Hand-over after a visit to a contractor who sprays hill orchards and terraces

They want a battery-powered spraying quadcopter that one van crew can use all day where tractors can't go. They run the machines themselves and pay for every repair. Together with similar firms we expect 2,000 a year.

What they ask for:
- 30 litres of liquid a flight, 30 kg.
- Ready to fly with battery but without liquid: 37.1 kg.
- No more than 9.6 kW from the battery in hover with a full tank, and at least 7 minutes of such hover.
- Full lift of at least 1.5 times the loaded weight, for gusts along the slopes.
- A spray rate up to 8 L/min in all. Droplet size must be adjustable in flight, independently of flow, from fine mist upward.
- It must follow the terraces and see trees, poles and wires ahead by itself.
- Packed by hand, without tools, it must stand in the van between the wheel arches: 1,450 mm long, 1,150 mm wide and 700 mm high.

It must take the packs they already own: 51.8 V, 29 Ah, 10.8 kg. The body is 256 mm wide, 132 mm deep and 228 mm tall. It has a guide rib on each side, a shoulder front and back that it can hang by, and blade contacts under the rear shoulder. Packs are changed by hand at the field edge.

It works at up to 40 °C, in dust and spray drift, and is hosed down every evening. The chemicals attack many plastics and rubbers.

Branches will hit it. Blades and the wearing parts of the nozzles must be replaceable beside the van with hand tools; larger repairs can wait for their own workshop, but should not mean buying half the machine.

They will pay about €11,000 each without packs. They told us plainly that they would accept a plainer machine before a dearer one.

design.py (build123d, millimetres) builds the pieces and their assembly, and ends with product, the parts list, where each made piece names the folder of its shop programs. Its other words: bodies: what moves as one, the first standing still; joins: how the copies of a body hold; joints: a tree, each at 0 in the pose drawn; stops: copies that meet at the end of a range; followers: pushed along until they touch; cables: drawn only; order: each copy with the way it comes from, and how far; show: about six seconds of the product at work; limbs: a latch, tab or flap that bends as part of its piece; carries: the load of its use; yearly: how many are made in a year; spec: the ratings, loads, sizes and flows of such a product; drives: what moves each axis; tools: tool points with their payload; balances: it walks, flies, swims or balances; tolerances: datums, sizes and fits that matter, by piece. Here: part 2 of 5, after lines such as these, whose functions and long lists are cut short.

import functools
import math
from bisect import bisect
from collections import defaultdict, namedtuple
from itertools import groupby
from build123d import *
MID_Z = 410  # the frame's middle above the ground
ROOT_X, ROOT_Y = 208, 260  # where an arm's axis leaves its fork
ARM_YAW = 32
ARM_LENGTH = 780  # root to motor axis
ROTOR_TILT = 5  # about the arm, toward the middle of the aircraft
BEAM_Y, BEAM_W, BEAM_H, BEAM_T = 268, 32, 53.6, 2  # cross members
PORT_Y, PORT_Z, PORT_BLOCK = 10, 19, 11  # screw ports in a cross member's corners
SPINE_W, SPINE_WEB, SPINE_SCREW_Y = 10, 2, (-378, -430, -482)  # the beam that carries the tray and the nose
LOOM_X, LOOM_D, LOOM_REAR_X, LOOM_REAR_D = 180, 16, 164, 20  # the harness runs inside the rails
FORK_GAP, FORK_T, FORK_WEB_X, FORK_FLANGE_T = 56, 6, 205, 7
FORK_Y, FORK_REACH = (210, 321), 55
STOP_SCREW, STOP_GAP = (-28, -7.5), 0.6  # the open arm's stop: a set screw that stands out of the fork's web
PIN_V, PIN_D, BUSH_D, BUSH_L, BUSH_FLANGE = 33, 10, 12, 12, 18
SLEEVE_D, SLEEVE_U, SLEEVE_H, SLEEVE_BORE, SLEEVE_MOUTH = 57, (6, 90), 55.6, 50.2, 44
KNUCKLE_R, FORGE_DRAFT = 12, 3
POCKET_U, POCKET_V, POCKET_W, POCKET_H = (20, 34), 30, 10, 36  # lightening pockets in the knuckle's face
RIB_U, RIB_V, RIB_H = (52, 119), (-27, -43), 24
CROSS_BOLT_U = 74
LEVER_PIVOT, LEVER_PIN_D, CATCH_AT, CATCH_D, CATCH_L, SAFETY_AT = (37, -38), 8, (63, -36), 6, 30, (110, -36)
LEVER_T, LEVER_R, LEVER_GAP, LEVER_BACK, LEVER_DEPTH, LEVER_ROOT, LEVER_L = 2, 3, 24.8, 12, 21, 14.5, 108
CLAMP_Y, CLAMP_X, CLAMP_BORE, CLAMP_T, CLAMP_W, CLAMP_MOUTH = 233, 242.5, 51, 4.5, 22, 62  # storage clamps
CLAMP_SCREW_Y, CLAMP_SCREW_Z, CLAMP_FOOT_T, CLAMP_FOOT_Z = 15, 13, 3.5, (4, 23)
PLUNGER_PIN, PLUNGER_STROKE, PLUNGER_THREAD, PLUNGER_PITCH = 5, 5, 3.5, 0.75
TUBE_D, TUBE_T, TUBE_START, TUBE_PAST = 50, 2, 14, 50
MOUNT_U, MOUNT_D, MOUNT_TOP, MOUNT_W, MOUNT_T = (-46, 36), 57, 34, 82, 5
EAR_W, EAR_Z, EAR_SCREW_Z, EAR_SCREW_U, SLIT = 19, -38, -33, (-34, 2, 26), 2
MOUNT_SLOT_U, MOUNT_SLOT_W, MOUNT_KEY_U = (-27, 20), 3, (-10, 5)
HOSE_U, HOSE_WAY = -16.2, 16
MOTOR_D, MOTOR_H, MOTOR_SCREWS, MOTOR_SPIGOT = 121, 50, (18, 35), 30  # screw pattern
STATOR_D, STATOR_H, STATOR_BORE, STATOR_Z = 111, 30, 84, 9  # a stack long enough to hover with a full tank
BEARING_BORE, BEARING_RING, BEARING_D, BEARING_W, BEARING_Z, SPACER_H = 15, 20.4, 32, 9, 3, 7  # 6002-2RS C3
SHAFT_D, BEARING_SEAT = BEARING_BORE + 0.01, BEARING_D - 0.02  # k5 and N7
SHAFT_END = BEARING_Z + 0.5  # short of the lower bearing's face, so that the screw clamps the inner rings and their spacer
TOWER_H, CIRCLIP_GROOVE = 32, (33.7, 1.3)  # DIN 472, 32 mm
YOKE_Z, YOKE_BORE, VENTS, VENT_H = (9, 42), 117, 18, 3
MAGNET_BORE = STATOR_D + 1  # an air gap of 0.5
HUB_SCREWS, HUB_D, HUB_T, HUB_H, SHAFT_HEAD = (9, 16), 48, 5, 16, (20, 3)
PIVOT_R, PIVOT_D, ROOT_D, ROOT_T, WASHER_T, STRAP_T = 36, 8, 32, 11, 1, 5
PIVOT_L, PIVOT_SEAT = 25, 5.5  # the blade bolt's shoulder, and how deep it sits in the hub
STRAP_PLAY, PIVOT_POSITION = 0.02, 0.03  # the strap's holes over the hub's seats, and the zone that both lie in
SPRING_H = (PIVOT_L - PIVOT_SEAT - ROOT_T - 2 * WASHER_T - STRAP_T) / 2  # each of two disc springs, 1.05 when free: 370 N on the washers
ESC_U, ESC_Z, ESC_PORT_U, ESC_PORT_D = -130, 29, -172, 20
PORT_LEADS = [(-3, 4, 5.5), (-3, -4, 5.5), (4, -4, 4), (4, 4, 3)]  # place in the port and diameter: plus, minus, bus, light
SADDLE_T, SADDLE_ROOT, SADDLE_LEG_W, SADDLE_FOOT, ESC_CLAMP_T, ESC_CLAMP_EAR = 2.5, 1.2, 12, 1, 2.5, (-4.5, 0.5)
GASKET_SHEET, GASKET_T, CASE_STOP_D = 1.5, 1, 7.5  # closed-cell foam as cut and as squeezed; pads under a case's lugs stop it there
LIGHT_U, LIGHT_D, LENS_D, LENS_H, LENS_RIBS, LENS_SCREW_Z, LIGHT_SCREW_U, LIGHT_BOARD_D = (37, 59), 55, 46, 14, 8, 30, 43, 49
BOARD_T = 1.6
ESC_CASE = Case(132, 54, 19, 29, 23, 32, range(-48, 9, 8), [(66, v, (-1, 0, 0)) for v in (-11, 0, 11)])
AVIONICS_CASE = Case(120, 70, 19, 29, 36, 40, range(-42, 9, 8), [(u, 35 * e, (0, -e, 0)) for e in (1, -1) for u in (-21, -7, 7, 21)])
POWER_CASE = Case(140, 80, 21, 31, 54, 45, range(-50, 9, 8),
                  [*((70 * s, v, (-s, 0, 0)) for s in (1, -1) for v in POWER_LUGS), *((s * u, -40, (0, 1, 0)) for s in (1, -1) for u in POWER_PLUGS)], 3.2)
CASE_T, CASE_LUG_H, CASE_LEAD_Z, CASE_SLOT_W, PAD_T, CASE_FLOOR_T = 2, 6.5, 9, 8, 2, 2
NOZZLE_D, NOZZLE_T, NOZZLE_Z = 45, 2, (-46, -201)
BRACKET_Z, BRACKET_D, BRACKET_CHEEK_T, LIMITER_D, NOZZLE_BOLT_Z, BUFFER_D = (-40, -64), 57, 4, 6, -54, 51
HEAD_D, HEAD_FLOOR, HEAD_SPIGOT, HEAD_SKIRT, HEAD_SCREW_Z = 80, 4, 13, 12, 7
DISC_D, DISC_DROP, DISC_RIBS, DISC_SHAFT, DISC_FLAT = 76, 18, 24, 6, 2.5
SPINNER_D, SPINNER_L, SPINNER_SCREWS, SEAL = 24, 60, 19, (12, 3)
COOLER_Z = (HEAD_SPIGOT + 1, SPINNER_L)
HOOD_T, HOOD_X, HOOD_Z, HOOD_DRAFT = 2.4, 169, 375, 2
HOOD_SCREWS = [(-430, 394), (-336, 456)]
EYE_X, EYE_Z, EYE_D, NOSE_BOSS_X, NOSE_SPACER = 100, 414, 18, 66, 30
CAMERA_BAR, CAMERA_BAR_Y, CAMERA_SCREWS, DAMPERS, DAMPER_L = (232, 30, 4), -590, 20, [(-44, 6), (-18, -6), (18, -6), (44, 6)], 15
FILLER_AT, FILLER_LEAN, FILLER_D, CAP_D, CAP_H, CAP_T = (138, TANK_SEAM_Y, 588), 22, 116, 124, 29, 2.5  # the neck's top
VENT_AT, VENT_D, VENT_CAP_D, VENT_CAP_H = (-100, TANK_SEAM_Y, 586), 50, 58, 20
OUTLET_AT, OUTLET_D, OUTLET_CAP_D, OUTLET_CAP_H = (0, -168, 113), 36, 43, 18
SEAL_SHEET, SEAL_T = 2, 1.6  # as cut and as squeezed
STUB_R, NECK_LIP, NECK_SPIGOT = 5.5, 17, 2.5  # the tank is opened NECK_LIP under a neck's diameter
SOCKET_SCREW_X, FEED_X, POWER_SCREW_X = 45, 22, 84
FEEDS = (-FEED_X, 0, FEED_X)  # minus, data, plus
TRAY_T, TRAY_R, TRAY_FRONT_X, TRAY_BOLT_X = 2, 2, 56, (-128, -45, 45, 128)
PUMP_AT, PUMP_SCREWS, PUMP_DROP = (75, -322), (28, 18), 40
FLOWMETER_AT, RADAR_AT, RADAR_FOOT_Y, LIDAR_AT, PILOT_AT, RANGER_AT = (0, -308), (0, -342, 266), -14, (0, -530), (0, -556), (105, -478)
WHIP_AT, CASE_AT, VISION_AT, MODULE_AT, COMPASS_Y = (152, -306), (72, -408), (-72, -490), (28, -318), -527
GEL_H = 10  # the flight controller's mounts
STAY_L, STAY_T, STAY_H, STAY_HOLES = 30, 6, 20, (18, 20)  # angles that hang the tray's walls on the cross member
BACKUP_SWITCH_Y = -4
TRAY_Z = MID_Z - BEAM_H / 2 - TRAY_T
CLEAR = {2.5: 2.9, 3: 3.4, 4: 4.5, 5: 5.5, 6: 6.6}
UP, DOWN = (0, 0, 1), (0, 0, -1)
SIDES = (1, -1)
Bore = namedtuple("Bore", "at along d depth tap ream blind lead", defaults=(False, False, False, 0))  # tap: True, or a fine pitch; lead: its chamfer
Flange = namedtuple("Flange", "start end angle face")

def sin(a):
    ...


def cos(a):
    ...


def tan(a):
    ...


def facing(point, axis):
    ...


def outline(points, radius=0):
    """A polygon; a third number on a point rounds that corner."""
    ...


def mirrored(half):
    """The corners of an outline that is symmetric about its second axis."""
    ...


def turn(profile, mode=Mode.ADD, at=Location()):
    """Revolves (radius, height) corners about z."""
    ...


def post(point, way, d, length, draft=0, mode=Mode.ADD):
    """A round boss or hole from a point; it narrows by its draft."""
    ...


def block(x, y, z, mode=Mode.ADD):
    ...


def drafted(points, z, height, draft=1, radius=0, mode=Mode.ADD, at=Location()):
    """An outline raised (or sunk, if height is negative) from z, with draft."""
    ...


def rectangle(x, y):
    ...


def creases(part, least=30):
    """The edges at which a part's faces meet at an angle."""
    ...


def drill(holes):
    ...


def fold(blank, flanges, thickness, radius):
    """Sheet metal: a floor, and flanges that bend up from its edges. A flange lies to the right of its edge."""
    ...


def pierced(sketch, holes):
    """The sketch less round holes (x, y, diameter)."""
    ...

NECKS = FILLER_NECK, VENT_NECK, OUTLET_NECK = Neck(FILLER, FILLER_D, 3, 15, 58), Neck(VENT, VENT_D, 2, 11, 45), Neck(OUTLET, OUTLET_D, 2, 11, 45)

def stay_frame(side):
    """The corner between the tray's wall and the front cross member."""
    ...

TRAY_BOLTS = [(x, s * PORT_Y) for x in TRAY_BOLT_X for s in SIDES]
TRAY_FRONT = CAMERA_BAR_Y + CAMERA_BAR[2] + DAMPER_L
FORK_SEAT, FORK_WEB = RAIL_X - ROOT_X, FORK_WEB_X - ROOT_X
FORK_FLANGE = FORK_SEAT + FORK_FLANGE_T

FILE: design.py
def sleeve_forging():
    """A barrel with the hinge's knuckle on one side and the lock's rib on the other."""
    r, (start, end), top = SLEEVE_D / 2, SLEEVE_U, SLEEVE_H / 2 + 1.2
    knuckle = [(-KNUCKLE_R, PIN_V - KNUCKLE_R, KNUCKLE_R - 1), (start, PIN_V - KNUCKLE_R, 3), (start, 4, 4), (FORK_REACH, 4, 4), (FORK_REACH, 27, 4),
               (8, PIN_V + KNUCKLE_R, 16), (-KNUCKLE_R, PIN_V + KNUCKLE_R, KNUCKLE_R - 1)]
    rib = [(RIB_U[0] - 8, -18), (RIB_U[0] + 3, RIB_V[1], 4), (RIB_U[1], RIB_V[1], 5), (RIB_U[1], RIB_V[0], 5), (end - 3, RIB_V[0]), (end - 3, -18)]
    with BuildPart() as barrel:
        post((start - 1, 0, 0), (1, 0, 0), SLEEVE_D, end - start + 1)
        lean = 2 * r * tan(FORGE_DRAFT)
        extrude(Plane.XZ * outline([(start - 1, 0), (start - 1 + lean, 2 * r), (end - lean, 2 * r), (end, 0), (end - lean, -2 * r), (start - 1 + lean, -2 * r)]), SLEEVE_D, both=True, mode=Mode.INTERSECT)
    with BuildPart() as knuckle_half:
        drafted(knuckle, 0, top - 2, FORGE_DRAFT)
        extrude(knuckle_half.faces().sort_by(Axis.Z)[-1], 2, taper=35)  # leads the knuckle into the fork
    with BuildPart() as forging:
        add(barrel.part)
        add(knuckle_half.part)
        mirror(knuckle_half.part, Plane.XY)
        for t in SIDES:
            drafted(rib, 0, t * RIB_H / 2, FORGE_DRAFT)
    return forging.part


SLEEVE_HOLES = [Bore((0, PIN_V, SLEEVE_H / 2), DOWN, BUSH_D, SLEEVE_H, ream=True), Bore((*CATCH_AT, RIB_H / 2), DOWN, CATCH_D - 0.02, RIB_H, ream=True),
                Bore((*SAFETY_AT, RIB_H / 2), DOWN, PLUNGER_PIN + 1, RIB_H), Bore((CROSS_BOLT_U, 0, SLEEVE_H / 2), DOWN, CLEAR[5], SLEEVE_H)]
BUSH_SEAT, SLEEVE_LEAD = FORK_GAP / 2 - 1.05, 0.8
STOP_FACE = [((FORK_WEB + STOP_GAP - v * sin(ARM_YAW)) / cos(ARM_YAW), v) for v in (-4, -40)]  # lies on the stop screw when the arm is open


def make_sleeve():
    with BuildPart() as sleeve:
        add(sleeve_forging())
        for t in SIDES:
            block((-20, 100), (-26, 50), (t * SLEEVE_H / 2, t * SLEEVE_H), Mode.SUBTRACT)
            post((0, PIN_V, t * BUSH_SEAT), (0, 0, t), BUSH_FLANGE + 0.5, 3, mode=Mode.SUBTRACT)
            post((0, PIN_V, t * BUSH_SEAT), (0, 0, -t), BUSH_D + 2 * SLEEVE_LEAD, 1, 45, Mode.SUBTRACT)
        extrude(outline([*STOP_FACE, (-20, STOP_FACE[1][1])]), SLEEVE_H, both=True, mode=Mode.SUBTRACT)
        post((TUBE_START, 0, 0), (1, 0, 0), SLEEVE_BORE, SLEEVE_U[1], mode=Mode.SUBTRACT)
        post((1, 0, 0), (1, 0, 0), SLEEVE_MOUTH, TUBE_START, mode=Mode.SUBTRACT)
        post((SLEEVE_U[1], 0, 0), (-1, 0, 0), SLEEVE_BORE + 2 * SLEEVE_LEAD, 3, 45, Mode.SUBTRACT)
        with BuildSketch(Plane.XZ.offset(-POCKET_V)):
            with Locations([(u, 0) for u in POCKET_U]):
                SlotOverall(POCKET_H, POCKET_W, rotation=90)
        extrude(amount=-PIN_V, mode=Mode.SUBTRACT)
        drill(SLEEVE_HOLES)
    return sleeve.part


CLIP = {PIN_D: (8, 1, 16), LEVER_PIN_D: (7, 0.9, 14)}  # DIN 6799: groove, thickness, outside
PIN_PLAY, PIN_GROOVE = {PIN_D: 0.04, LEVER_PIN_D: 0.1}, {PIN_D: (8, 1.1), LEVER_PIN_D: (7, 0.95)}
PIN_GRIP, PIN_END, PIN_HEAD, PIN_LEAD = FORK_GAP + 2 * FORK_T + 0.7, 3, 2.5, 1  # the grip allows for the cheeks' outer faces as extruded


def pin_profile(d):
    r, end = (d - PIN_PLAY[d]) / 2, -PIN_GRIP - PIN_END
    return [(0, PIN_HEAD), (d / 2 + 1.5, PIN_HEAD), (d / 2 + 2, PIN_HEAD - 0.5), (d / 2 + 2, 0), (r, 0), (r, end + PIN_LEAD), (r - PIN_LEAD, end), (0, end)]


def make_pin(d):
    """A headed pin with a groove for its clip; the head's underside lies at 0."""
    groove, width = PIN_GROOVE[d]
    with BuildPart() as pin:
        turn(pin_profile(d))
        turn(rectangle((groove / 2, d), (-PIN_GRIP - width, -PIN_GRIP)), Mode.SUBTRACT)
    return pin.part


SPACER_D, SPACER_L = 12, (FORK_GAP - LEVER_GAP) / 2 - LEVER_T - 0.1


def make_lever_spacer():
    with BuildPart() as spacer:
        turn(rectangle((LEVER_PIN_D / 2 + 0.1, SPACER_D / 2), (0, SPACER_L)))
    return spacer.part


def lever_blank():
    """A channel over the sleeve's rib. Ramps in its notches draw the arm against the stop screw, which is set to 500 N of preload
    and threadlocked. Behind them the notches run round the pivot, so that the load can't open the lever. Their floors stop it on the catch pin,
    where the plunger in its cheek drops into the rib."""
    rise, half, root = LEVER_T + LEVER_R, LEVER_GAP / 2 - LEVER_R, LEVER_ROOT
    height = lambda v: LEVER_BACK + v - LEVER_PIVOT[1] - rise
    reach, catch, top = math.dist(LEVER_PIVOT, CATCH_AT), height(CATCH_AT[1]), LEVER_DEPTH - rise
    with BuildSketch() as notch:
        with Locations((0, LEVER_BACK - rise)):
            Circle(reach + CATCH_D / 2)
            Circle(reach - CATCH_D / 2 - 0.8, mode=Mode.SUBTRACT)
        add(outline(rectangle((10, 40), (catch - CATCH_D / 2, 30))), mode=Mode.INTERSECT)
        add(outline([(reach, catch + 2), (reach + 2.5, catch + 2), (reach + 3.2, top + 1), (reach, top + 1)]))
    with BuildSketch() as cheek:
        add(outline([(root, 0), (LEVER_L, 0), (LEVER_L, 7, 3), (85, top, 8), (-8, top, 7), (-8, 0.6, 5), (root, 0.6)]))
        add(notch.sketch, mode=Mode.SUBTRACT)
    face = pierced(cheek.sketch, [(0, LEVER_BACK - rise, LEVER_PIN_D + 0.25)])
    flanges = [Flange((root, -half, 0), (LEVER_L, -half, 0), 90, Pos(-root, 0) * face), Flange((LEVER_L, half, 0), (root, half, 0), 90, Pos(LEVER_L, 0) * face.mirror(Plane.YZ))]
    return outline(rectangle((root, LEVER_L), (-half, half))), flanges, LEVER_T, LEVER_R


LEVER_HOLES = [Bore((SAFETY_AT[0] - LEVER_PIVOT[0], s * (LEVER_GAP / 2 + LEVER_T), LEVER_BACK + SAFETY_AT[1] - LEVER_PIVOT[1]), (0, -s, 0), 8, LEVER_T, tap=PLUNGER_PITCH) for s in SIDES]


def make_lock_lever():
    with BuildPart() as lever:
        fold(*lever_blank())
        drill(LEVER_HOLES)
    return lever.part


CLAMP_FOOT_X = ROOT_X + FORK_FLANGE - CLAMP_X
CLAMP_HOLES = [Bore((CLAMP_FOOT_X, s * CLAMP_SCREW_Y, CLAMP_SCREW_Z), (1, 0, 0), CLEAR[4], CLAMP_FOOT_T + 0.5) for s in SIDES]


def make_storage_clamp(holes=CLAMP_HOLES):
    """Two fingers that spring over the folded arm's tube, on a strutted foot. It takes some 40 N at the motor to pull the arm out."""
    mean, foot, upright = (CLAMP_BORE + CLAMP_T) / 2, CLAMP_FOOT_X, Location(Plane.XZ)
    with BuildSketch() as fingers:
        SlotArc(Edge.make_circle(mean, start_angle=CLAMP_MOUTH, end_angle=360 - CLAMP_MOUTH), CLAMP_T)
    with BuildPart() as clamp:
        for t in SIDES:
            extrude(Plane.XZ * fingers.sketch, t * CLAMP_W / 2, taper=1)
            drafted([(foot + 1, 19.2), (-26.6, 7.5), (-25.4, 10.4), (foot + 1, 22.6)], 0, t * (CLAMP_W / 2 - 1), 1, at=upright)
            drafted([(foot + 1, 4.5), (-26, -9.5), (-26.6, -6), (foot + 1, 7.8)], 0, t * (CLAMP_W / 2 - 1), 1, at=upright)
            drafted(rectangle((foot, foot + CLAMP_FOOT_T), CLAMP_FOOT_Z), 0, t * (CLAMP_SCREW_Y + 4.5), 0.5, at=upright)
        drill(holes)
    return clamp.part


# ---------------------------------------------------------------- Arm tube, motor and rotor

def tube_holes(hand):
    tip, r = Pos(ARM_LENGTH, 0, 0) * Rot(-hand * ROTOR_TILT, 0, 0), TUBE_D / 2
    holes = [Bore((CROSS_BOLT_U, 0, r), DOWN, CLEAR[5], TUBE_D)]
    places = [(ESC_PORT_U, UP, ESC_PORT_D), (HOSE_U, DOWN, HOSE_WAY)]
    places += [(u, (0, s, 0), d) for u, d in [*((u, 4.2) for u in MOUNT_KEY_U), (LIGHT_SCREW_U, 2.4)] for s in SIDES]
    for u, way, d in places:
        frame = tip * facing(Vector(u, 0, 0) + Vector(way) * r, way)
        holes.append(Bore(tuple(frame.position), tuple(-frame.z_axis.direction), d, TUBE_T + 3))
    return holes


def make_arm_tube(hand):
    length = ARM_LENGTH + TUBE_PAST - TUBE_START
    with BuildPart() as tube:
        post((TUBE_START, 0, 0), (1, 0, 0), TUBE_D, length)
        post((TUBE_START, 0, 0), (1, 0, 0), TUBE_D - 2 * TUBE_T, length, mode=Mode.SUBTRACT)
        drill(tube_holes(hand))
    return tube.part


def mount_section():
    """Extruded closed; the slit is sawn."""
    under, half = MOUNT_TOP - MOUNT_T, MOUNT_W / 2
    with BuildSketch() as section:
        Circle(MOUNT_D / 2)
        add(outline(mirrored([(half, MOUNT_TOP, 1), (half, under, 1), (19, under, 4), (19, 10)])))
        add(outline(mirrored([(EAR_W / 2, -20), (EAR_W / 2, EAR_Z, 1)])))
        Circle(TUBE_D / 2 + 0.025, mode=Mode.SUBTRACT)
    return section.sketch


MOTOR_BOLTS = [(s * MOTOR_SCREWS[0], t * MOTOR_SCREWS[1]) for s in SIDES for t in SIDES]
SLOT_SAW_D, SLOT_SAW_V, MOUNT_LEAD = 50, 46, 0.8
MOUNT_HOLES = [Bore((x, y, MOUNT_TOP), DOWN, CLEAR[4], MOUNT_T) for x, y in MOTOR_BOLTS] + [Bore((0, 0, MOUNT_TOP), DOWN, MOTOR_SPIGOT, 15)]
MOUNT_HOLES += [Bore((HOSE_U, 0, EAR_Z), UP, HOSE_WAY, 16)] + [Bore((u, EAR_W / 2, EAR_SCREW_Z), (0, -1, 0), CLEAR[4], EAR_W) for u in EAR_SCREW_U]
MOUNT_HOLES += [Bore((u, s * MOUNT_D / 2, 0), (0, -s, 0), 4, 4, tap=True) for u in MOUNT_KEY_U for s in SIDES]


def make_motor_mount():
    with BuildPart() as mount:
        extrude(Plane.YZ.offset(MOUNT_U[0]) * mount_section(), MOUNT_U[1] - MOUNT_U[0], dir=(1, 0, 0))
        block(MOUNT_U, (-SLIT / 2, SLIT / 2), (EAR_Z, -20), Mode.SUBTRACT)
        post((MOUNT_U[0], 0, 0), (1, 0, 0), TUBE_D + 2 * MOUNT_LEAD, 2, 45, Mode.SUBTRACT)
        for u in MOUNT_SLOT_U:  # relief slots, so that each ear screw draws its own band
            for s in SIDES:
                post((u - MOUNT_SLOT_W / 2, s * SLOT_SAW_V, 0), (1, 0, 0), SLOT_SAW_D, MOUNT_SLOT_W, mode=Mode.SUBTRACT)
        drill(MOUNT_HOLES)
    return mount.part


BASE_SKIN = [(MOTOR_SPIGOT / 2 - 0.15, -2), (MOTOR_SPIGOT / 2 - 0.05, 0), (53, 0), (58, 6)]
BASE_HOLES = [Bore((x, y, 0), UP, 4, STATOR_Z - 0.8, tap=True, blind=True) for x, y in MOTOR_BOLTS]  # the threads end under the stator's seat
BASE_BOSS_H = 12.8
BASE_BORE, SPACER_BORE, LEAD_NOTCH = 27, 28, mirrored([(14.5, 1.5), (15.5, 8)])
STATOR_TOP, CIRCLIP_Z = STATOR_Z + STATOR_H, BEARING_Z + 2 * BEARING_W + SPACER_H


def motor_base_casting():
    """A vented dish with a ring for the stator and a tower for the bearings."""
    seat, bore, floor = STATOR_BORE / 2, BEARING_D / 2, 2.5
    with BuildPart() as base:
        turn([(13, -2), *BASE_SKIN, (55.4, 6), (52.4, floor), (seat + 2.3, floor), (seat + 2, STATOR_Z + 0.4), (seat + 0.75, STATOR_Z + 0.4), (seat + 0.25, TOWER_H),
              (seat - 2.2, TOWER_H), (seat - 3.2, floor, 1.5), (bore + 4, floor, 1.5), (bore + 3.2, TOWER_H), (bore - 0.3, TOWER_H), (bore - 1, BEARING_Z + 0.4), (13.3, BEARING_Z + 0.4)])
        for x, y in MOTOR_BOLTS:
            post((x, y, 1), UP, 7.6, BASE_BOSS_H, 2)
        with PolarLocations(0, 6, 30):
            drafted(rectangle((bore + 2, seat - 1.2), (-1.5, 1.5)), 1, 16, 2)
        with PolarLocations(48.4, 11, 210, 330):
            post((0, 0, floor), DOWN, 6, floor, 4, Mode.SUBTRACT)
        extrude(Plane.YZ.offset(-50) * outline(LEAD_NOTCH), 12, dir=(-1, 0, 0), mode=Mode.SUBTRACT)  # notch for the three leads
    return base.part


def make_motor_base():
    seat, bore, (groove, width) = STATOR_BORE / 2 - 0.02, BEARING_SEAT / 2, CIRCLIP_GROOVE
    with BuildPart() as base:
        add(motor_base_casting())
        turn([(seat, STATOR_Z), (seat + 4, STATOR_Z), (seat + 4, TOWER_H), (seat - 0.5, TOWER_H), (seat, TOWER_H - 0.5)], Mode.SUBTRACT)
        turn([(0, -3), (BASE_BORE / 2, -3), (BASE_BORE / 2, BEARING_Z), (bore, BEARING_Z), (bore, CIRCLIP_Z), (groove / 2, CIRCLIP_Z), (groove / 2, CIRCLIP_Z + width), (bore, CIRCLIP_Z + width),
              (bore, TOWER_H - 0.5), (bore + 0.5, TOWER_H), (0, TOWER_H)], Mode.SUBTRACT)
        drill(BASE_HOLES)
    return base.part


def make_bearing_spacer():
    with BuildPart() as spacer:
        turn(rectangle((SPACER_BORE / 2, BEARING_D / 2 - 0.05), (0, SPACER_H)))
    return spacer.part


SHAFT_SPACER = (BEARING_BORE + 0.5, 20, SPACER_BORE - 0.6, 2)  # bore, outside, and the collar's diameter and width


def make_shaft_spacer():
    """Between the bearings' inner rings, matched in length with the outer spacer. Its collar centres it until the shaft is in"""
    bore, outside, collar, width = SHAFT_SPACER
    with BuildPart() as spacer:
        turn(rectangle((bore / 2, outside / 2), (0, SPACER_H)))
        turn(rectangle((bore / 2, collar / 2), ((SPACER_H - width) / 2, (SPACER_H + width) / 2)))
    return spacer.part


BELL_RIM = YOKE_Z[1] + VENT_H
BELL_KNEE_R, BELL_KNEE_Z = PIVOT_R - 3, MOTOR_H - 1  # the cone falls clear of the blade bolts' tips
BELL_SKIN = [(MOTOR_D / 2, BELL_RIM), (MOTOR_D / 2 - 0.2, BELL_RIM + 3, 1.5), (BELL_KNEE_R, BELL_KNEE_Z), (HUB_D / 2, MOTOR_H)]
HUB_BOLTS = [(s * HUB_SCREWS[0], t * HUB_SCREWS[1]) for s in SIDES for t in SIDES]
BELL_HOLES = [Bore((x, y, MOTOR_H), DOWN, 4, 10, tap=True) for x, y in HUB_BOLTS]
BELL_BORE, TONGUE_D, TONGUE_Z = SHAFT_D - 0.04, YOKE_BORE - 0.06, STATOR_TOP + 0.5


def bell_casting():
    """A low cone on feet; the gaps between the feet are the motor's vents."""
    with BuildPart() as bell:
        turn([*BELL_SKIN, (6.7, MOTOR_H), (7.2, CIRCLIP_Z - 0.4), (9.8, CIRCLIP_Z - 0.4), (10.3, MOTOR_H - 2.5, 1.5), (HUB_D / 2, MOTOR_H - 2.5),
              (BELL_KNEE_R, BELL_KNEE_Z - 2.5), (55, BELL_RIM + 1), (55.3, BELL_RIM)])
        with PolarLocations(0, VENTS):
            drafted(rectangle((MAGNET_BORE / 2, MOTOR_D / 2 - 0.3), (-4, 4)), BELL_RIM, TONGUE_Z - BELL_RIM, 2)
        with PolarLocations(0, 6, 30):  # ribs
            drafted(rectangle((9, 56), (-1.3, 1.3)), BELL_RIM + 3, -3, 3)
            drafted(rectangle((9.3, STATOR_BORE / 2), (-1.45, 1.45)), MOTOR_H - 2, -7, 3)
        with Locations(HUB_BOLTS):
            post((0, 0, MOTOR_H - 1), DOWN, 7, 9, 2)
    return bell.part


def make_bell():
    with BuildPart() as bell:
        add(bell_casting())
        turn(rectangle((TONGUE_D / 2, MOTOR_D), (TONGUE_Z - 1, YOKE_Z[1])), Mode.SUBTRACT)
        turn([(0, CIRCLIP_Z - 1), (12, CIRCLIP_Z - 1), (12, CIRCLIP_Z), (BELL_BORE / 2, CIRCLIP_Z), (BELL_BORE / 2, MOTOR_H), (0, MOTOR_H)], Mode.SUBTRACT)
        drill(BELL_HOLES)
    return bell.part


SHAFT_HOLE = Bore((0, 0, SHAFT_END), UP, 6, 13, tap=True, blind=True)


def make_motor_shaft():
    r, head, top = SHAFT_D / 2, SHAFT_HEAD[0] / 2 - 0.02, MOTOR_H + SHAFT_HEAD[1]
    with BuildPart() as shaft:
        turn([(0, SHAFT_END), (r - 0.5, SHAFT_END), (r, SHAFT_END + 0.5), (r, MOTOR_H), (head, MOTOR_H), (head, top - 0.5), (head - 0.5, top), (0, top)])
        drill([SHAFT_HOLE])
    return shaft.part


def hub_outline():
    with BuildSketch() as plan:
        Circle(HUB_D / 2)
        SlotCenterToCenter(2 * PIVOT_R, ROOT_D - 4)
        fillet([v for v in plan.vertices() if abs(math.hypot(v.X, v.Y) - HUB_D / 2) < 0.01 and abs(v.Y) > 1], 8)
    return plan.sketch


def make_hub():
    with BuildPart() as hub:
        extrude(hub_outline(), HUB_H)
        block((-HUB_D / 2, HUB_D / 2), (-HUB_D, HUB_D), (HUB_T, HUB_H), Mode.SUBTRACT)
        post((0, 0, 0), UP, SHAFT_HEAD[0], HUB_T, mode=Mode.SUBTRACT)
        drill([Bore((x, y, 0), UP, CLEAR[4], HUB_T) for x, y in HUB_BOLTS])
        for d, depth in ((6, HUB_H), (PIVOT_D, PIVOT_SEAT)):
            drill([Bore((s * PIVOT_R, 0, HUB_H), DOWN, d, depth) for s in SIDES])
    return hub.part


def strap_blank():
    r = ROOT_D / 2
    half = [(PIVOT_R + r, -r, r - 1), (PIVOT_R + r, r, r - 1), (PIVOT_R - 10, r, 12), (PIVOT_R - 22, r - 5, 12)]
    corners = half + [(-p[0], *p[1:]) for p in reversed(half[1:])]
    corners += [(x, -y, radius) for x, y, radius in reversed(corners[2:])]
    return outline(corners)


STRAP_HOLES = [Bore((s * PIVOT_R, 0, STRAP_T), DOWN, PIVOT_D + STRAP_PLAY, STRAP_T, ream=True, lead=0.3) for s in SIDES]


def make_blade_strap():
    """Reamed to the bolts' shoulders, so that it ties their heads together and each blade hangs in double shear."""
    with BuildPart() as strap:
        extrude(strap_blank(), STRAP_T, dir=UP)
        drill(STRAP_HOLES)
    return strap.part


# ---------------------------------------------------------------- Finned cases, their boards and the speed controller's saddle

def case_lugs(case):
    return [(s * case.lug_x, t * case.lug_y) for s in SIDES for t in SIDES]


def board_screws(case):
    return [(s * (case.length / 2 - 10), t * (case.width / 2 - 11)) for s in SIDES for t in SIDES]


def case_plan(case, inset=0):
    x, y = case.length / 2 - inset, case.width / 2 - inset
    return rectangle((-x, x), (-y, y))


def case_holes(case):
    holes = [Bore((x, y, -GASKET_T), UP, 4, CASE_LUG_H + GASKET_T, tap=True) for x, y in case_lugs(case)]
    return holes + [Bore((x, y, case.ceiling - PAD_T), UP, 3, 7.5, tap=True, blind=True) for x, y in board_screws(case)]


def lead_slot(grow=0.0):
    """About a lead's axis: open to the case's rim, so that a lead is laid in with its plug on."""
    r = CASE_SLOT_W / 2 + grow
    return outline(mirrored([(r + 0.25, -CASE_LEAD_Z), (r, r, r - 0.2)]))


def slot_frames(case):
    """On the walls' outer faces: z points out and y up."""
    return [Plane(origin=Vector(x, y, CASE_LEAD_Z) + Vector(way) * CASE_LEAD_Z * tan(2), x_dir=Vector(way).cross(Vector(UP)), z_dir=-Vector(way)) for x, y, way in case.leads]


def case_casting(case):
    roof, half = case.ceiling + CASE_T, case.width / 2
    ridge, crown = case.length / 2 - 10, rectangle((13, case.length / 2 - 19), (7 - half, half - 7))
    with BuildPart() as fin:
        loft([Pos(0, 0, z) * outline(rectangle((-t, t), (-w, w))) for z, t, w in ((roof - 1, 1.6, half - 2.2), (case.top, 1, half - 8))])
    with BuildPart() as shell:
        drafted(case_plan(case), 0, roof, 2, 6)
        fillet(shell.edges().group_by(Axis.Z)[-1], 2)
        drafted(crown, roof - 1, 7, 12, 4)
        with Locations([(x, 0) for x in (*case.fins, ridge, -ridge)]):
            add(fin.part)
        with Locations(board_screws(case)):
            post((0, 0, roof - 1), UP, 6.8, case.top - roof + 1, 2)
        with Locations((case.lug_x, 0), (-case.lug_x, 0)):
            drafted(rectangle((-4.5, 4.5), (-case.lug_y - 4.5, case.lug_y + 4.5)), 0, CASE_LUG_H, 2, 4)
        drafted(case_plan(case, CASE_T), 0, case.ceiling, 2, 4, Mode.SUBTRACT)
        drafted([(x - math.copysign(CASE_T, x - 30), y - math.copysign(CASE_T, y)) for x, y in crown], case.ceiling, 6, 12, 2.5, Mode.SUBTRACT)
        with Locations(board_screws(case)):
            post((0, 0, case.ceiling), DOWN, 6.2, PAD_T, 5)
        with Locations(case_lugs(case)):
            post((0, 0, 0), DOWN, CASE_STOP_D, GASKET_T, 5)
        extrude([(frame * lead_slot()).face() for frame in slot_frames(case)], CASE_T + 1, both=True, mode=Mode.SUBTRACT)
    return shell.part

def make_case(case):
    with BuildPart() as shell:
        add(case_casting(case))
        drill(case_holes(case))
    return shell.part


def case_foot(case):
    with BuildSketch() as foot:
        add(outline(case_plan(case), 6))
        with Locations(*[(s * case.lug_x, 0) for s in SIDES]):
            SlotCenterToCenter(2 * case.lug_y, SADDLE_LEG_W, rotation=90)
    return foot.sketch


def gasket_blank(case):
    with BuildSketch() as gasket:
        add(case_foot(case))
        add(outline(case_plan(case, 4), 3), mode=Mode.SUBTRACT)
    return pierced(gasket.sketch, [(x, y, CASE_STOP_D + 0.3) for x, y in case_lugs(case)])


def flight_floor_blank():
    """Shuts the flight controller's case. The barometer breathes through the hole in its middle, under a membrane"""
    return pierced(case_foot(AVIONICS_CASE), [(0, 0, 4), *((x, y, CLEAR[4]) for x, y in case_lugs(AVIONICS_CASE))])


def power_floor_blank():
    """Shuts the power case, and holds it on the rear cross member"""
    with BuildSketch() as floor:
        add(case_foot(POWER_CASE))
        RectangleRounded(2 * POWER_SCREW_X + 12, BEAM_H, 4)
    screws = [*case_lugs(POWER_CASE), *((s * POWER_SCREW_X, t * PORT_Z) for s in SIDES for t in SIDES)]
    return pierced(floor.sketch, [*((x, 0, LOOM_D) for x in FEEDS), *((x, y, CLEAR[4]) for x, y in screws)])


def case_board_blank(case):
    return pierced(outline(case_plan(case, 5), 2), [(x, y, 3.2) for x, y in board_screws(case)])


def make_thermal_pad(case):
    with BuildPart() as pad:
        block((15 - case.length / 2, 12), (7 - case.width / 2, case.width / 2 - 7), (0, PAD_T))
    return pad.part


SADDLE_TOP = ESC_Z - GASKET_T


def make_saddle():
    """The speed controller's floor, on two legs that ride the tube."""
    case, under, half = ESC_CASE, SADDLE_TOP - SADDLE_T, SADDLE_LEG_W / 2
    side, flank = case.width / 2, case.lug_x + half
    with BuildPart() as saddle:
        extrude(Pos(0, 0, under) * case_foot(case), SADDLE_T)
        for s in SIDES:
            x, y = s * case.lug_x, case.lug_y + half
            drafted(rectangle((x - half, x + half), (-y, y)), under, SADDLE_FOOT - under, 1, half - 0.5)
            drafted(rectangle((x - half + 2.6, x + half - 2.6), (-27.4, 27.4)), SADDLE_FOOT, under - SADDLE_FOOT, 0.7, 1.8, Mode.SUBTRACT)
            drafted(rectangle((-case.lug_x + half - 1, case.lug_x - half + 1), sorted((s * 24.6, s * side))), under, -11, 1)
            drafted(rectangle((s * 59 - 1.2, s * 59 + 1.2), (-17, 17)), under, -8, 1)
        roots = creases(saddle.part).filter_by_position(Axis.Z, under - 0.1, under + 0.1).filter_by_position(Axis.Y, 1 - side, side - 1)
        fillet([edge for edge in roots if not flank - 1 < abs(edge.center().X) < flank + 1 and abs(edge.center().X) < case.length / 2 - 1], SADDLE_ROOT)
        for s in SIDES:  # the legs' outer roots run out at the floor's edges
            cove = [(flank - 1, under - 2), (flank - 2 * tan(1), under - 2), (flank, under, SADDLE_ROOT), (flank + 2, under), (flank + 2, SADDLE_TOP), (flank - 1, SADDLE_TOP)]
            extrude(Plane.XZ * outline([(s * u, *rest) for u, *rest in cove]), side, both=True)
        post((-case.length, 0, 0), (1, 0, 0), TUBE_D, 2 * case.length, mode=Mode.SUBTRACT)
        for x, y in case_lugs(case):
            post((x, y, SADDLE_TOP), DOWN, CLEAR[4] + 0.5, SADDLE_TOP, 0.5, Mode.SUBTRACT)
        post((ESC_PORT_U - ESC_U, 0, SADDLE_TOP), DOWN, ESC_PORT_D, SADDLE_T, mode=Mode.SUBTRACT)
    return saddle.part


def make_port_seal():
    """Shuts the controller's floor round its leads, and guards them in the tube's hole.
    A knife cut from each hole to the rim lets it onto leads that have their plugs"""
    r, length = ESC_PORT_D / 2 + 0.3, 7.5
    with BuildPart() as seal:
        turn([(0, 1.5), (r + 2.2, 1.5), (r + 2.2, 0), (r, 0), (r, 1 - length), (r - 0.8, -length), (0, -length)])
        drill([Bore((u, v, 1.5), DOWN, d - 0.3, length + 1.5) for u, v, d in PORT_LEADS])
    return seal.part


ESC_CLAMP_L = 2 * ESC_CASE.lug_x + SADDLE_LEG_W
ESC_CLAMP_HOLES = [Bore((x, y, ESC_CLAMP_EAR[1]), DOWN, CLEAR[4], ESC_CLAMP_EAR[1] - ESC_CLAMP_EAR[0]) for x, y in case_lugs(ESC_CASE)]


def esc_clamp_section():
    r, reach, (under, top) = TUBE_D / 2, ESC_CASE.lug_y + SADDLE_LEG_W / 2, ESC_CLAMP_EAR
    with BuildSketch() as section:
        Circle(r + ESC_CLAMP_T)
        add(outline(rectangle((-reach, reach), (top, reach))), mode=Mode.SUBTRACT)
        add(outline(rectangle((-reach, reach), (under, top)), 1))
        Circle(r, mode=Mode.SUBTRACT)
        add(outline(rectangle((-r, r), (0, reach))), mode=Mode.SUBTRACT)
    return section.sketch


def make_esc_clamp():
    """The half sleeve under the speed controller."""
    with BuildPart() as clamp:
        extrude(Plane.YZ * esc_clamp_section(), ESC_CLAMP_L / 2, both=True)
        drill(ESC_CLAMP_HOLES)
    return clamp.part


# ---------------------------------------------------------------- Navigation light

LIGHT_L, LIGHT_WALL, LIGHT_BOARD_Z, LIGHT_FLAT = LIGHT_U[1] - LIGHT_U[0], TUBE_PAST - LIGHT_U[0], 16, 23
LIGHT_FLANGE = LIGHT_D + 6.2
LIGHT_HOLES = [Bore((0, s * LIGHT_D / 2, LIGHT_SCREW_U - LIGHT_U[0]), (0, -s, 0), 3.2, 3) for s in SIDES]


def make_light_holder(holes=LIGHT_HOLES):
    r, tube, seat = LIGHT_D / 2, TUBE_D / 2, LIGHT_BOARD_D / 2 + 0.2
    with BuildPart() as holder:
        relief = [(tube - 1.35, LIGHT_WALL), (tube - 1.3, LIGHT_WALL + 0.7, 0.6), (tube + 0.05, LIGHT_WALL + 0.7, 0.6)]  # a round corner that clears the tube's edge
        turn([(tube + 0.2, 0), (r - 0.1, 0), (r + 0.15, LIGHT_L - 2.5, 1.2), (LIGHT_FLANGE / 2 - 0.1, LIGHT_L - 2.5), (LIGHT_FLANGE / 2, LIGHT_L), (seat + 0.1, LIGHT_L, 1), (seat, LIGHT_BOARD_Z, 0.3),
              (seat - 1.5, LIGHT_BOARD_Z), (seat - 1.6, LIGHT_WALL + 2, 1), (6.1, LIGHT_WALL + 2), (6, LIGHT_WALL), *relief])
        drafted(rectangle((-7, 7), (LIGHT_FLAT + 0.25, seat + 1)), LIGHT_WALL + 1, LIGHT_BOARD_Z - LIGHT_WALL + 0.4, 1)  # clocks the board
        for s in SIDES:
            post((s * LENS_SCREW_Z, 0, LIGHT_L), DOWN, 7.2, 12, 1)
            post((s * LENS_SCREW_Z, 0, LIGHT_L), DOWN, 2.5, 10, 0.5, Mode.SUBTRACT)
        drill(holes)
    return holder.part


def light_board_blank():
    return flatted(LIGHT_BOARD_D, LIGHT_FLAT).rotate(Axis.Z, 90)


def make_light_lens():
    r, spigot, foot = LENS_D / 2, LIGHT_BOARD_D / 2, LIGHT_BOARD_Z + BOARD_T - LIGHT_L
    with BuildPart() as lens:
        turn([(spigot - 2, foot), (spigot - 0.1, foot), (spigot, 0, 1), (spigot + 4, 0), (spigot + 3.9, 2), (r, 2, 1), (r - 1.5, LENS_H, 5), (0, LENS_H + 1),
              (0, LENS_H - 1), (r - 3.3, LENS_H - 2, 3), (r - 1.9, 1)])
        with PolarLocations(0, LENS_RIBS, 180 / LENS_RIBS):
            drafted(rectangle((r - 1.6, r + 0.8), (-0.9, 0.9)), 1.5, LENS_H - 6.5, 2)
        for s in SIDES:
            drafted([(s * 26, -5), (s * (LENS_SCREW_Z + 4), -4, 3), (s * (LENS_SCREW_Z + 4), 4, 3), (s * 26, 5)], 0, 2, 2)
            post((s * LENS_SCREW_Z, 0, 0), UP, 3.2, 2, mode=Mode.SUBTRACT)
    return lens.part


# ---------------------------------------------------------------- Mist nozzle

BRACKET_PAD, BRACKET_CHEEK, BRACKET_CHEEK_H = BRACKET_D / 2 + 0.8, EAR_W / 2 + BRACKET_CHEEK_T, 12.5
BRACKET_HOLES = [Bore((u, BRACKET_CHEEK, EAR_SCREW_Z), (0, -1, 0), LIMITER_D, 2 * BRACKET_CHEEK) for u in EAR_SCREW_U]
BRACKET_HOLES += [Bore((0, s * BRACKET_PAD, NOZZLE_BOLT_Z), (0, -s, 0), CLEAR[4], 5) for s in SIDES]


def make_nozzle_bracket(holes=BRACKET_HOLES):
    (top, mouth), r, front, back = BRACKET_Z, BRACKET_D / 2, EAR_SCREW_U[0] - 7, EAR_SCREW_U[-1] + 7
    with BuildPart() as bracket:
        post((0, 0, top), DOWN, BRACKET_D, top - mouth, 1)
        drafted(rectangle((-6, 6), (-BRACKET_PAD, BRACKET_PAD)), top, -21, 0.5, 1)
        for s in SIDES:
            across = sorted((s * EAR_W / 2, s * BRACKET_CHEEK))
            drafted(rectangle((front, back), across), top, BRACKET_CHEEK_H, 0.5)
            loft([Pos(0, 0, z) * outline(rectangle(u, (across[0] + d, across[1] - d))) for z, u, d in ((top, (front, back), 0), (top - 19, (-r + 4, r - 4), 0.3))])
        post((0, 0, top - 3), DOWN, BUFFER_D, top - mouth, -0.5, Mode.SUBTRACT)
        post((HOSE_U, 0, top), DOWN, HOSE_WAY, 3, mode=Mode.SUBTRACT)
        drill(holes)
    return bracket.part


def make_nozzle_buffer():
    """The rubber shock mount between bracket and body"""
    r, top = NOZZLE_D / 2 - 0.5, BRACKET_Z[0] - 3
    with BuildPart() as buffer:
        turn([(r, BRACKET_Z[1]), (BUFFER_D / 2, BRACKET_Z[1]), (BUFFER_D / 2, top), (r - 1.2, top), (r - 1.2, NOZZLE_Z[0]), (r, NOZZLE_Z[0])])
        block((-2.5, 2.5), (-BUFFER_D, BUFFER_D), (BRACKET_Z[1], NOZZLE_BOLT_Z + 2.5), Mode.SUBTRACT)
    return buffer.part


NOZZLE_HOLES = [Bore((0, s * NOZZLE_D / 2, z), (0, -s, 0), d, NOZZLE_T + 1) for z, d in ((NOZZLE_BOLT_Z, CLEAR[4]), (NOZZLE_Z[1] + HEAD_SCREW_Z, 2.5)) for s in SIDES]


def make_nozzle_body():
    with BuildPart() as body:
        turn(rectangle((NOZZLE_D / 2 - NOZZLE_T, NOZZLE_D / 2), NOZZLE_Z))
        drill(NOZZLE_HOLES)
    return body.part


def cooler_section():
    bore, outside = SPINNER_D / 2 + 0.05, NOZZLE_D / 2 - NOZZLE_T - 0.1
    mean, width = (bore + outside) / 2, outside - bore - 3
    with BuildSketch() as section:
        Circle(outside)
        Circle(bore, mode=Mode.SUBTRACT)
        add(outline(rectangle((-outside - 1, 0), (-5, 5))), mode=Mode.SUBTRACT)  # the hose's way
        with PolarLocations(0, 4, -114, 304):
            SlotArc(Edge.make_circle(mean, start_angle=-24, end_angle=24), width, mode=Mode.SUBTRACT)
    return section.sketch


def make_cooler():
    """Bonded on the disc's motor and pasted into the body, whose skin gives the motor's 20 W to the rotor's wash"""
    with BuildPart() as cooler:
        extrude(Pos(0, 0, COOLER_Z[0]) * cooler_section(), COOLER_Z[1] - COOLER_Z[0], dir=UP)
    return cooler.part


HEAD_SKIN = [(HEAD_D / 2, -HEAD_SKIRT), (HEAD_D / 2 - 0.2, -4.5, 2), (NOZZLE_D / 2 + 1, 0)]
HEAD_HOLES = [Bore((0, s * (NOZZLE_D / 2 - NOZZLE_T), HEAD_SCREW_Z), (0, -s, 0), 1.75, 8) for s in SIDES]
NIPPLE_H = 14


def make_nozzle_head(holes=HEAD_HOLES):
    """Carries the disc's motor and seal, and leads the liquid down beside the shaft."""
    r = NOZZLE_D / 2 - NOZZLE_T - 0.25
    with BuildPart() as spigot:
        turn([(r, 0), (r - 0.15, HEAD_SPIGOT), (r - 2, HEAD_SPIGOT), (r - 2.3, 0)])
        drafted(rectangle((-30, -9), (-30, 30)), HEAD_SPIGOT, -HEAD_SPIGOT, 2, mode=Mode.SUBTRACT)
    with BuildPart() as head:
        turn([*HEAD_SKIN, (SEAL[0] / 2, 0), (SEAL[0] / 2, -SEAL[1]), (3.6, -SEAL[1]), (3.5, -HEAD_FLOOR), (NOZZLE_D / 2, -HEAD_FLOOR),
              (HEAD_D / 2 - 2.5, -7, 1), (HEAD_D / 2 - 2.2, -HEAD_SKIRT)])
        add(spigot.part)
        for s in SIDES:
            drafted(rectangle((-2.35, 2.35), sorted((s * 13, s * (r - 1)))), 0, HEAD_SPIGOT - 1, 0.5)
            post((0, s * SPINNER_SCREWS / 2, 0), DOWN, CLEAR[2.5] + 0.1, HEAD_FLOOR, 1, Mode.SUBTRACT)
        post((HOSE_U, 0, 0), UP, 6.4, NIPPLE_H, 0.7)
        post((HOSE_U, 0, -HEAD_FLOOR), DOWN, 7, 6, 1)
        post((HOSE_U, 0, -HEAD_FLOOR - 6), UP, 4.4, NIPPLE_H + HEAD_FLOOR + 6, 0.5, Mode.SUBTRACT)
        drill(holes)
    return head.part


DISC_HUB = (11, 3)  # height of the hub and of the floor under the shaft


def make_spray_disc():
    """A weir evens the flow, and the ribs fling it off the rim."""
    with BuildPart() as disc:
        turn([(CLEAR[3] / 2, 0), (DISC_D / 2, 0), (DISC_D / 2 - 0.1, 2), (22.6, 2), (22.4, 4), (21.2, 4), (21, 2), (5.5, 2), (5.3, DISC_HUB[0]), (CLEAR[3] / 2, DISC_HUB[0])])
        with PolarLocations(0, DISC_RIBS):
            drafted(rectangle((25, DISC_D / 2 - 0.8), (-0.7, 0.7)), 2, 2.5, 2)
        extrude(Pos(0, 0, DISC_HUB[1]) * flatted(DISC_SHAFT + 0.02, DISC_FLAT + 0.01), DISC_HUB[0], taper=-0.55, mode=Mode.SUBTRACT)
    return disc.part


def flatted(d, flat):
    with BuildSketch() as section:
        Circle(d / 2)
        add(outline(rectangle((flat, d), (-d, d))), mode=Mode.SUBTRACT)
    return section.sketch


# ---------------------------------------------------------------- Tank caps

CAP_TOP, RELIEF_TOP = SEAL_T + CAP_T, 0.3


def core_bore(neck):
    """The diameter that a cap is bored to before its thread is cut."""
    return round(neck.d - 1.08 * neck.pitch, 1)


def cap_shell(neck, outside, height, ribs, crown, moulded):
    """A screw cap on a neck whose top lies at 0. crown: its middle, from the outer face round to the inner one."""
    r, foot = outside / 2 - 1, CAP_TOP - height
    core, major = core_bore(neck) / 2, neck.d / 2
    bore = [(core - 0.5, SEAL_T), (core - 0.3, -neck.length)] if moulded else [(core, SEAL_T), (core, RELIEF_TOP), (major, RELIEF_TOP), (major, -neck.length)]
    turn([(major + 0.7, foot), (r, foot), (r - height * tan(1), CAP_TOP, 3), *crown, *bore, (major + 0.5, -neck.length)])
    with PolarLocations(0, ribs, 180 / ribs):
        drafted(rectangle((r - 1.4, r + 1), (-2, 2)), foot, height - 5, 1, 0.8)


def make_filler_cap(moulded=False):
    with BuildPart() as cap:
        crown = [(48, CAP_TOP), (44, CAP_TOP + 3, 6), (0, CAP_TOP + 3), (0, SEAL_T + 3), (43.2, SEAL_T + 3, 4), (47.2, SEAL_T)]
        cap_shell(FILLER_NECK, CAP_D, CAP_H, 12, crown, moulded)
    return cap.part


VENT_KNOB, VENT_STEM = (34, 18), 3


def make_vent_cap(moulded=False):
    r, top = VENT_KNOB[0] / 2, VENT_KNOB[1]
    with BuildPart() as cap:
        crown = [(r, CAP_TOP), (r - 0.4, top, 3), (VENT_STEM / 2, top), (VENT_STEM / 2, top - CAP_T), (r - CAP_T - 0.4, top - CAP_T), (r - CAP_T, SEAL_T)]
        cap_shell(VENT_NECK, VENT_CAP_D + 1, VENT_CAP_H, 12, crown, moulded)
        with PolarLocations(4.4, 4, 45):  # air comes in over the valve
            post((0, 0, top), DOWN, 2.4, CAP_T, mode=Mode.SUBTRACT)
    return cap.part


OUTLET_BOSS, G14, G14_PITCH, G14_CORE = 11, 13.16, 1.337, 11.8  # port G1/4


def make_outlet_cap(moulded=False):
    top, foot = (5.4, 5.5) if moulded else (G14 / 2, G14 / 2)
    with BuildPart() as cap:
        cap_shell(OUTLET_NECK, OUTLET_CAP_D, OUTLET_CAP_H, 8, [(9.8, CAP_TOP), (9.6, OUTLET_BOSS), (top, OUTLET_BOSS), (foot, SEAL_T)], moulded)
    return cap.part


def seal_blank(neck):
    with BuildSketch() as seal:
        Circle(core_bore(neck) / 2 + 0.04)
        Circle((neck.d - NECK_LIP) / 2, mode=Mode.SUBTRACT)
    return seal.sketch


# ---------------------------------------------------------------- Electronics tray

def spread(at, dx=0, dy=0):
    """Two or four screws about a middle."""
    return sorted({(at[0] + s * dx, at[1] + t * dy) for s in SIDES for t in SIDES})


def both(at):
    return [(s * at[0], at[1]) for s in SIDES]


FLIGHT_LUGS, SPRAY_LUGS = (spread(at, AVIONICS_CASE.lug_x, AVIONICS_CASE.lug_y) for at in both(CASE_AT))
FLOWMETER_SCREWS = [(9 * s, 16 * s) for s in SIDES]
SCREWS_UP = SPRAY_LUGS + spread(VISION_AT, 55) + [p for at in both(MODULE_AT) for p in spread(at, dy=18)] + [(0, y) for y in SPINE_SCREW_Y]
SCREWS_DOWN = [p for at in both(PUMP_AT) for p in spread(at, *PUMP_SCREWS)] + [p for at in both(WHIP_AT) for p in spread(at, dy=10)]
SCREWS_DOWN += [(x, FLOWMETER_AT[1] + y) for x, y in FLOWMETER_SCREWS] + spread(LIDAR_AT, 22) + spread(PILOT_AT, 42) + spread(RANGER_AT, dy=14)
RADAR_BOLTS = spread((RADAR_AT[0], RADAR_AT[1] + RADAR_FOOT_Y), 12)
TRAY_PORTS = [(s * x, y, d) for x, y, d in ((31, -354, 12), (128, -352, 16)) for s in SIDES]  # leads go through to the units below
TRAY_PORTS += [(80, -493, 20), (-58, -536, 12), (-79, -357, 12)]


def tray_blank():
    rise, bend = TRAY_T + TRAY_R, 90 + HOOD_DRAFT
    knee = TRAY_Z + rise * (1 - cos(bend))
    x = HOOD_X - HOOD_T - (knee - HOOD_Z) * tan(HOOD_DRAFT) - rise * sin(bend)
    back, start, end, front = -BEAM_Y + BEAM_W / 2, -BEAM_Y - BEAM_W / 2 - 3, -452, TRAY_FRONT + rise
    plan = outline(mirrored([(x - 22, back, 4), (x - 5, back - 22, 6), (x - 5, start), (x, start), (x, end), (x - 5, end), (112, -545, 20), (TRAY_FRONT_X, front + 4), (TRAY_FRONT_X, front)]))
    holes = [(a, b - BEAM_Y, CLEAR[5]) for a, b in TRAY_BOLTS] + [(a, b, CLEAR[4]) for a, b in FLIGHT_LUGS + SCREWS_UP + SCREWS_DOWN + RADAR_BOLTS] + TRAY_PORTS + [(*at, 6) for at in both(WHIP_AT)]
    holes += [(MODULE_AT[0], MODULE_AT[1] + BACKUP_SWITCH_Y, 11)]
    length = start - end
    wall = outline([(0, 0), (length, 0), (length, 81, 5), (length - 66, 81, 8), (length - 100, 24, 8), (0, 24, 5)])
    _, stay_y, stay_z = (stay_frame(1) * Pos(HOOD_T + TRAY_T, -STAY_HOLES[1])).position
    wall = pierced(wall, [(y - end, (z - knee) / sin(bend), d) for y, z, d in [*((*at, 5.4) for at in HOOD_SCREWS), (stay_y, stay_z, CLEAR[5])]])
    bulkhead = outline([(0, 0), (2 * TRAY_FRONT_X, 0), (2 * TRAY_FRONT_X, 50, 5), (0, 50, 5)])
    bulkhead = pierced(bulkhead, [(TRAY_FRONT_X + a, EYE_Z + b - TRAY_Z - rise, CLEAR[4]) for a, b in DAMPERS + [(0, MID_Z - EYE_Z + t * PORT_Z) for t in SIDES]])
    flanges = [Flange((-TRAY_FRONT_X, front, 0), (TRAY_FRONT_X, front, 0), 90, bulkhead), Flange((x, end, 0), (x, start, 0), bend, wall),
               Flange((-x, start, 0), (-x, end, 0), bend, Pos(length, 0) * wall.mirror(Plane.YZ))]
    return pierced(plan, holes), flanges, TRAY_T, TRAY_R


RADAR_SCREW_X = 14


def radar_bracket_blank():
    drop = TRAY_Z - RADAR_AT[2] - TRAY_T - TRAY_R
    floor = pierced(outline([(-22, 0), (-22, -24, 4), (22, -24, 4), (22, 0)]), [(x, RADAR_FOOT_Y, CLEAR[4]) for x, _ in RADAR_BOLTS])
    leg = pierced(outline([(0, 0), (44, 0), (44, drop + 12, 5), (0, drop + 12, 5)]), [(22 + s * RADAR_SCREW_X, drop, CLEAR[4]) for s in SIDES])
    return floor, [Flange((22, 0, 0), (-22, 0, 0), 90, leg)], TRAY_T, TRAY_R


BAR_HOLES = [Bore((x, 0, z), (0, 1, 0), d, CAMERA_BAR[2]) for s in SIDES for x, z, d in
             ((s * EYE_X, CAMERA_SCREWS / 2, CLEAR[3]), (s * EYE_X, -CAMERA_SCREWS / 2, CLEAR[3]), (s * EYE_X, 0, 7), (s * NOSE_BOSS_X, 0, CLEAR[4]))]
BAR_HOLES += [Bore((x, 0, z), (0, 1, 0), 4, CAMERA_BAR[2], tap=True) for x, z in DAMPERS]


def camera_bar_outline():
    x, y = (v / 2 for v in CAMERA_BAR[:2])
    return outline(rectangle((-x, x), (-y, y)), 3)


def make_camera_bar():
    with BuildPart() as bar:
        extrude(Plane.XZ * camera_bar_outline(), CAMERA_BAR[2], dir=(0, 1, 0))
        drill(BAR_HOLES)
    return bar.part


# ---------------------------------------------------------------- Standard parts

def hexagon(across_flats, z, height, mode=Mode.ADD):
    with BuildSketch() as section:
        RegularPolygon(across_flats / 2, 6, major_radius=False)
    extrude(Pos(0, 0, z) * section.sketch, height, mode=mode)


def shank(d, length):
    return [(0, -length), (0.38 * d, -length), (d / 2, 0.12 * d - length), (d / 2, 0)]


def make_cap_screw(d, length):
    head, key = {2.5: (4.5, 2), 3: (5.5, 2.5), 4: (7, 3), 5: (8.5, 4), 6: (10, 5)}[d]  # ISO 4762
    with BuildPart() as screw:
        turn([*shank(d, length), (head / 2, 0), (head / 2, 0.9 * d), (0.45 * head, d), (0, d)])
        hexagon(key, 0.45 * d, d, Mode.SUBTRACT)
    return screw.part


def make_button_screw(d, length):
    head, key, height = {3: 5.7, 4: 7.6}[d], {3: 2, 4: 2.5}[d], 0.55 * d  # ISO 7380
    with BuildPart() as screw:
        turn([*shank(d, length), (head / 2, 0), (head / 2, 0.15 * height), (0.45 * head, 0.4 * height), (0.2 * head, height), (0, height)])
        hexagon(key, 0.4 * height, d, Mode.SUBTRACT)
    return screw.part


def make_tapping_screw(d, length):
    head, height = 1.9 * d, 0.83 * d
    with BuildPart() as screw:
        turn([(0, -length), (0.1 * d, -length), (d / 2, 0.8 * d - length), (d / 2, 0), (head / 2, 0), (head / 2, 0.58 * height), (0.33 * head, height), (0, height)])
        for a, b in ((0.5, 0.11), (0.11, 0.5)):
            block((-a * d, a * d), (-b * d, b * d), (0.45 * height, height), Mode.SUBTRACT)
    return screw.part


def make_lock_nut(d):
    flats, body, height = {4: (7, 3.2, 5), 5: (8, 4.7, 6.2)}[d]  # ISO 10511
    with BuildPart() as nut:
        hexagon(flats, 0, body)
        turn([(0, body), (0.47 * flats, body), (0.4 * flats, height), (0, height)])
        post((0, 0, 0), UP, d, height, mode=Mode.SUBTRACT)
    return nut.part


def make_clinch_nut():
    with BuildPart() as nut:
        turn([(2, -0.9), (2.7, -0.9), (2.7, 0), (3.95, 0), (3.95, 2), (2, 2)])
    return nut.part


def make_ring(bore, outside, height):
    """A washer, spacer, seal or bearing ring."""
    with BuildPart() as ring:
        turn(rectangle((bore / 2, outside / 2), (0, height)))
    return ring.part


def make_e_clip(groove, thickness, outside):
    with BuildPart() as clip:
        add(make_ring(groove, outside, thickness))
        extrude(outline([(0, 0.42 * groove), (0, -0.42 * groove), (outside, -0.5 * groove), (outside, 0.5 * groove)]), thickness, dir=UP, mode=Mode.SUBTRACT)
    return clip.part


def make_circlip():
    with BuildPart() as clip:
        add(make_ring(27.5, CIRCLIP_GROOVE[0], 1.2))
        block((0, 20), (-3, 3), (0, 1.2), Mode.SUBTRACT)
    return clip.part


def make_bush():
    with BuildPart() as bush:
        turn([(PIN_D / 2, 1), (BUSH_FLANGE / 2, 1), (BUSH_FLANGE / 2, 0), (BUSH_D / 2, 0), (BUSH_D / 2, 1.8 - BUSH_L), (BUSH_D / 2 - 0.3, 1 - BUSH_L), (PIN_D / 2, 1 - BUSH_L)])
    return bush.part


def make_set_screw(d, length):
    with BuildPart() as screw:  # ISO 4026
        turn([*shank(d, length), (0, 0)])
        hexagon(d / 2, -0.6 * d, d, Mode.SUBTRACT)
    return screw.part


def make_disc_spring():
    """DIN 2093 B16, as squeezed."""
    with BuildPart() as spring:
        turn([(8, 0), (8, 0.6), (4.1, SPRING_H), (4.1, SPRING_H - 0.6)])
    return spring.part


HOSE_CLIP_SCREW, HOSE_CLIP_Z, HOSE_CLIP_LEGS = 14, 7.2, 2.6


def make_hose_clip():
    """A nylon P-clip of 12 mm; the hose runs along y."""
    t, r, bend, end = 1.2, HOSE_CLIP_Z - 0.6, 1.6, HOSE_CLIP_SCREW + 5
    upper = HOSE_CLIP_LEGS - t / 2
    fall = math.degrees(math.asin((HOSE_CLIP_Z - upper - bend) / (r + bend)))
    with BuildPart() as clip:
        with BuildLine(Plane.XZ) as path:
            Line((end, t / 2), (0, t / 2))
            CenterArc((0, HOSE_CLIP_Z), r, -90, -270 - fall)
            knee = CenterArc(((r + bend) * cos(fall), upper + bend), bend, 180 - fall, 90 + fall)
            Line(knee @ 1, (end, upper))
        with BuildSketch(Plane.YZ.offset(end)):
            with Locations((0, t / 2)):
                Rectangle(10, t)
        sweep(path=path.line)
        post((HOSE_CLIP_SCREW, 0, 0), UP, 4.4, HOSE_CLIP_LEGS, mode=Mode.SUBTRACT)
    return clip.part


def make_vent_valve():
    """An umbrella under the vent's holes: air comes in, no liquid gets out"""
    r = VENT_STEM / 2 + 0.1
    with BuildPart() as valve:
        turn([(0, -1.6), (3, -1.4), (7.5, -0.3), (7.5, 0), (r, 0), (r, CAP_T), (r + 0.6, CAP_T), (1, CAP_T + 1.5), (0, CAP_T + 1.5)])
    return valve.part


def make_dowel(d, length):
    with BuildPart() as dowel:
        turn([(0, 0), (d / 2 - 0.6, 0), (d / 2, 0.6), (d / 2, length - 0.6), (d / 2 - 0.6, length), (0, length)])
    return dowel.part


def make_shoulder_screw(d, length, m, thread, head, height):
    with BuildPart() as screw:  # ISO 7379
        turn([*shank(m, thread), (d / 2, 0), (d / 2, length), (head / 2, length), (head / 2, length + height - 0.5), (head / 2 - 0.5, length + height), (0, length + height)])
        hexagon(d / 2, length + 0.4 * height, height, Mode.SUBTRACT)
    return screw.part


PLUNGER_ROOM = (0.5, 1.5 + PLUNGER_STROKE)  # the pin's collar and its spring lie here


def make_plunger_body():
    """Its flange bears at 0."""
    bore = PLUNGER_PIN / 2 + 0.03
    with BuildPart() as body:
        turn([*shank(8, PLUNGER_THREAD), (5, 0), (5, 8), (0, 8)])
        hexagon(12, 0, 3)
        post((0, 0, 8), DOWN, 2 * bore, 8 + PLUNGER_THREAD, mode=Mode.SUBTRACT)
        turn(rectangle((0, 3.6), PLUNGER_ROOM), Mode.SUBTRACT)
    return body.part


def make_plunger_pin():
    """Sprung out. Pulled and given a quarter turn, it stays in."""
    r, tip, collar = PLUNGER_PIN / 2, -PLUNGER_THREAD - PLUNGER_STROKE, PLUNGER_ROOM[0]
    with BuildPart() as pin:
        turn([(0, tip), (r - 0.8, tip), (r, tip + 0.8), (r, collar), (3.5, collar), (3.5, collar + 1), (r, collar + 1), (r, 8.5), (5.3, 8.5), (5.3, 3.5),
              (7.5, 3.5), (7.5, 9), (10, 11), (10, 15, 2), (0, 15)])
    return pin.part


def make_gel_mount():
    with BuildPart() as mount:
        turn([(0, 4.5), (2, 4.5), (2, 0), (6, 0), (6, 1.2), (5.3, GEL_H / 2), (6, GEL_H - 1.2), (6, GEL_H), (0, GEL_H)])
        post((0, 0, GEL_H), UP, 4, 10)
    return mount.part


def make_damper():
    with BuildPart() as damper:
        turn([*shank(4, 10), (7.5, 0), (7.5, 1.5), (6.8, DAMPER_L / 2), (7.5, DAMPER_L - 1.5), (7.5, DAMPER_L), (2, DAMPER_L), (2, DAMPER_L - 5), (0, DAMPER_L - 5)])
    return damper.part


GROMMETS = {12: (8, 16, 2), 16: (12, 21, 2), 20: (15, 25, 2)}  # hole: bore, flange and its thickness
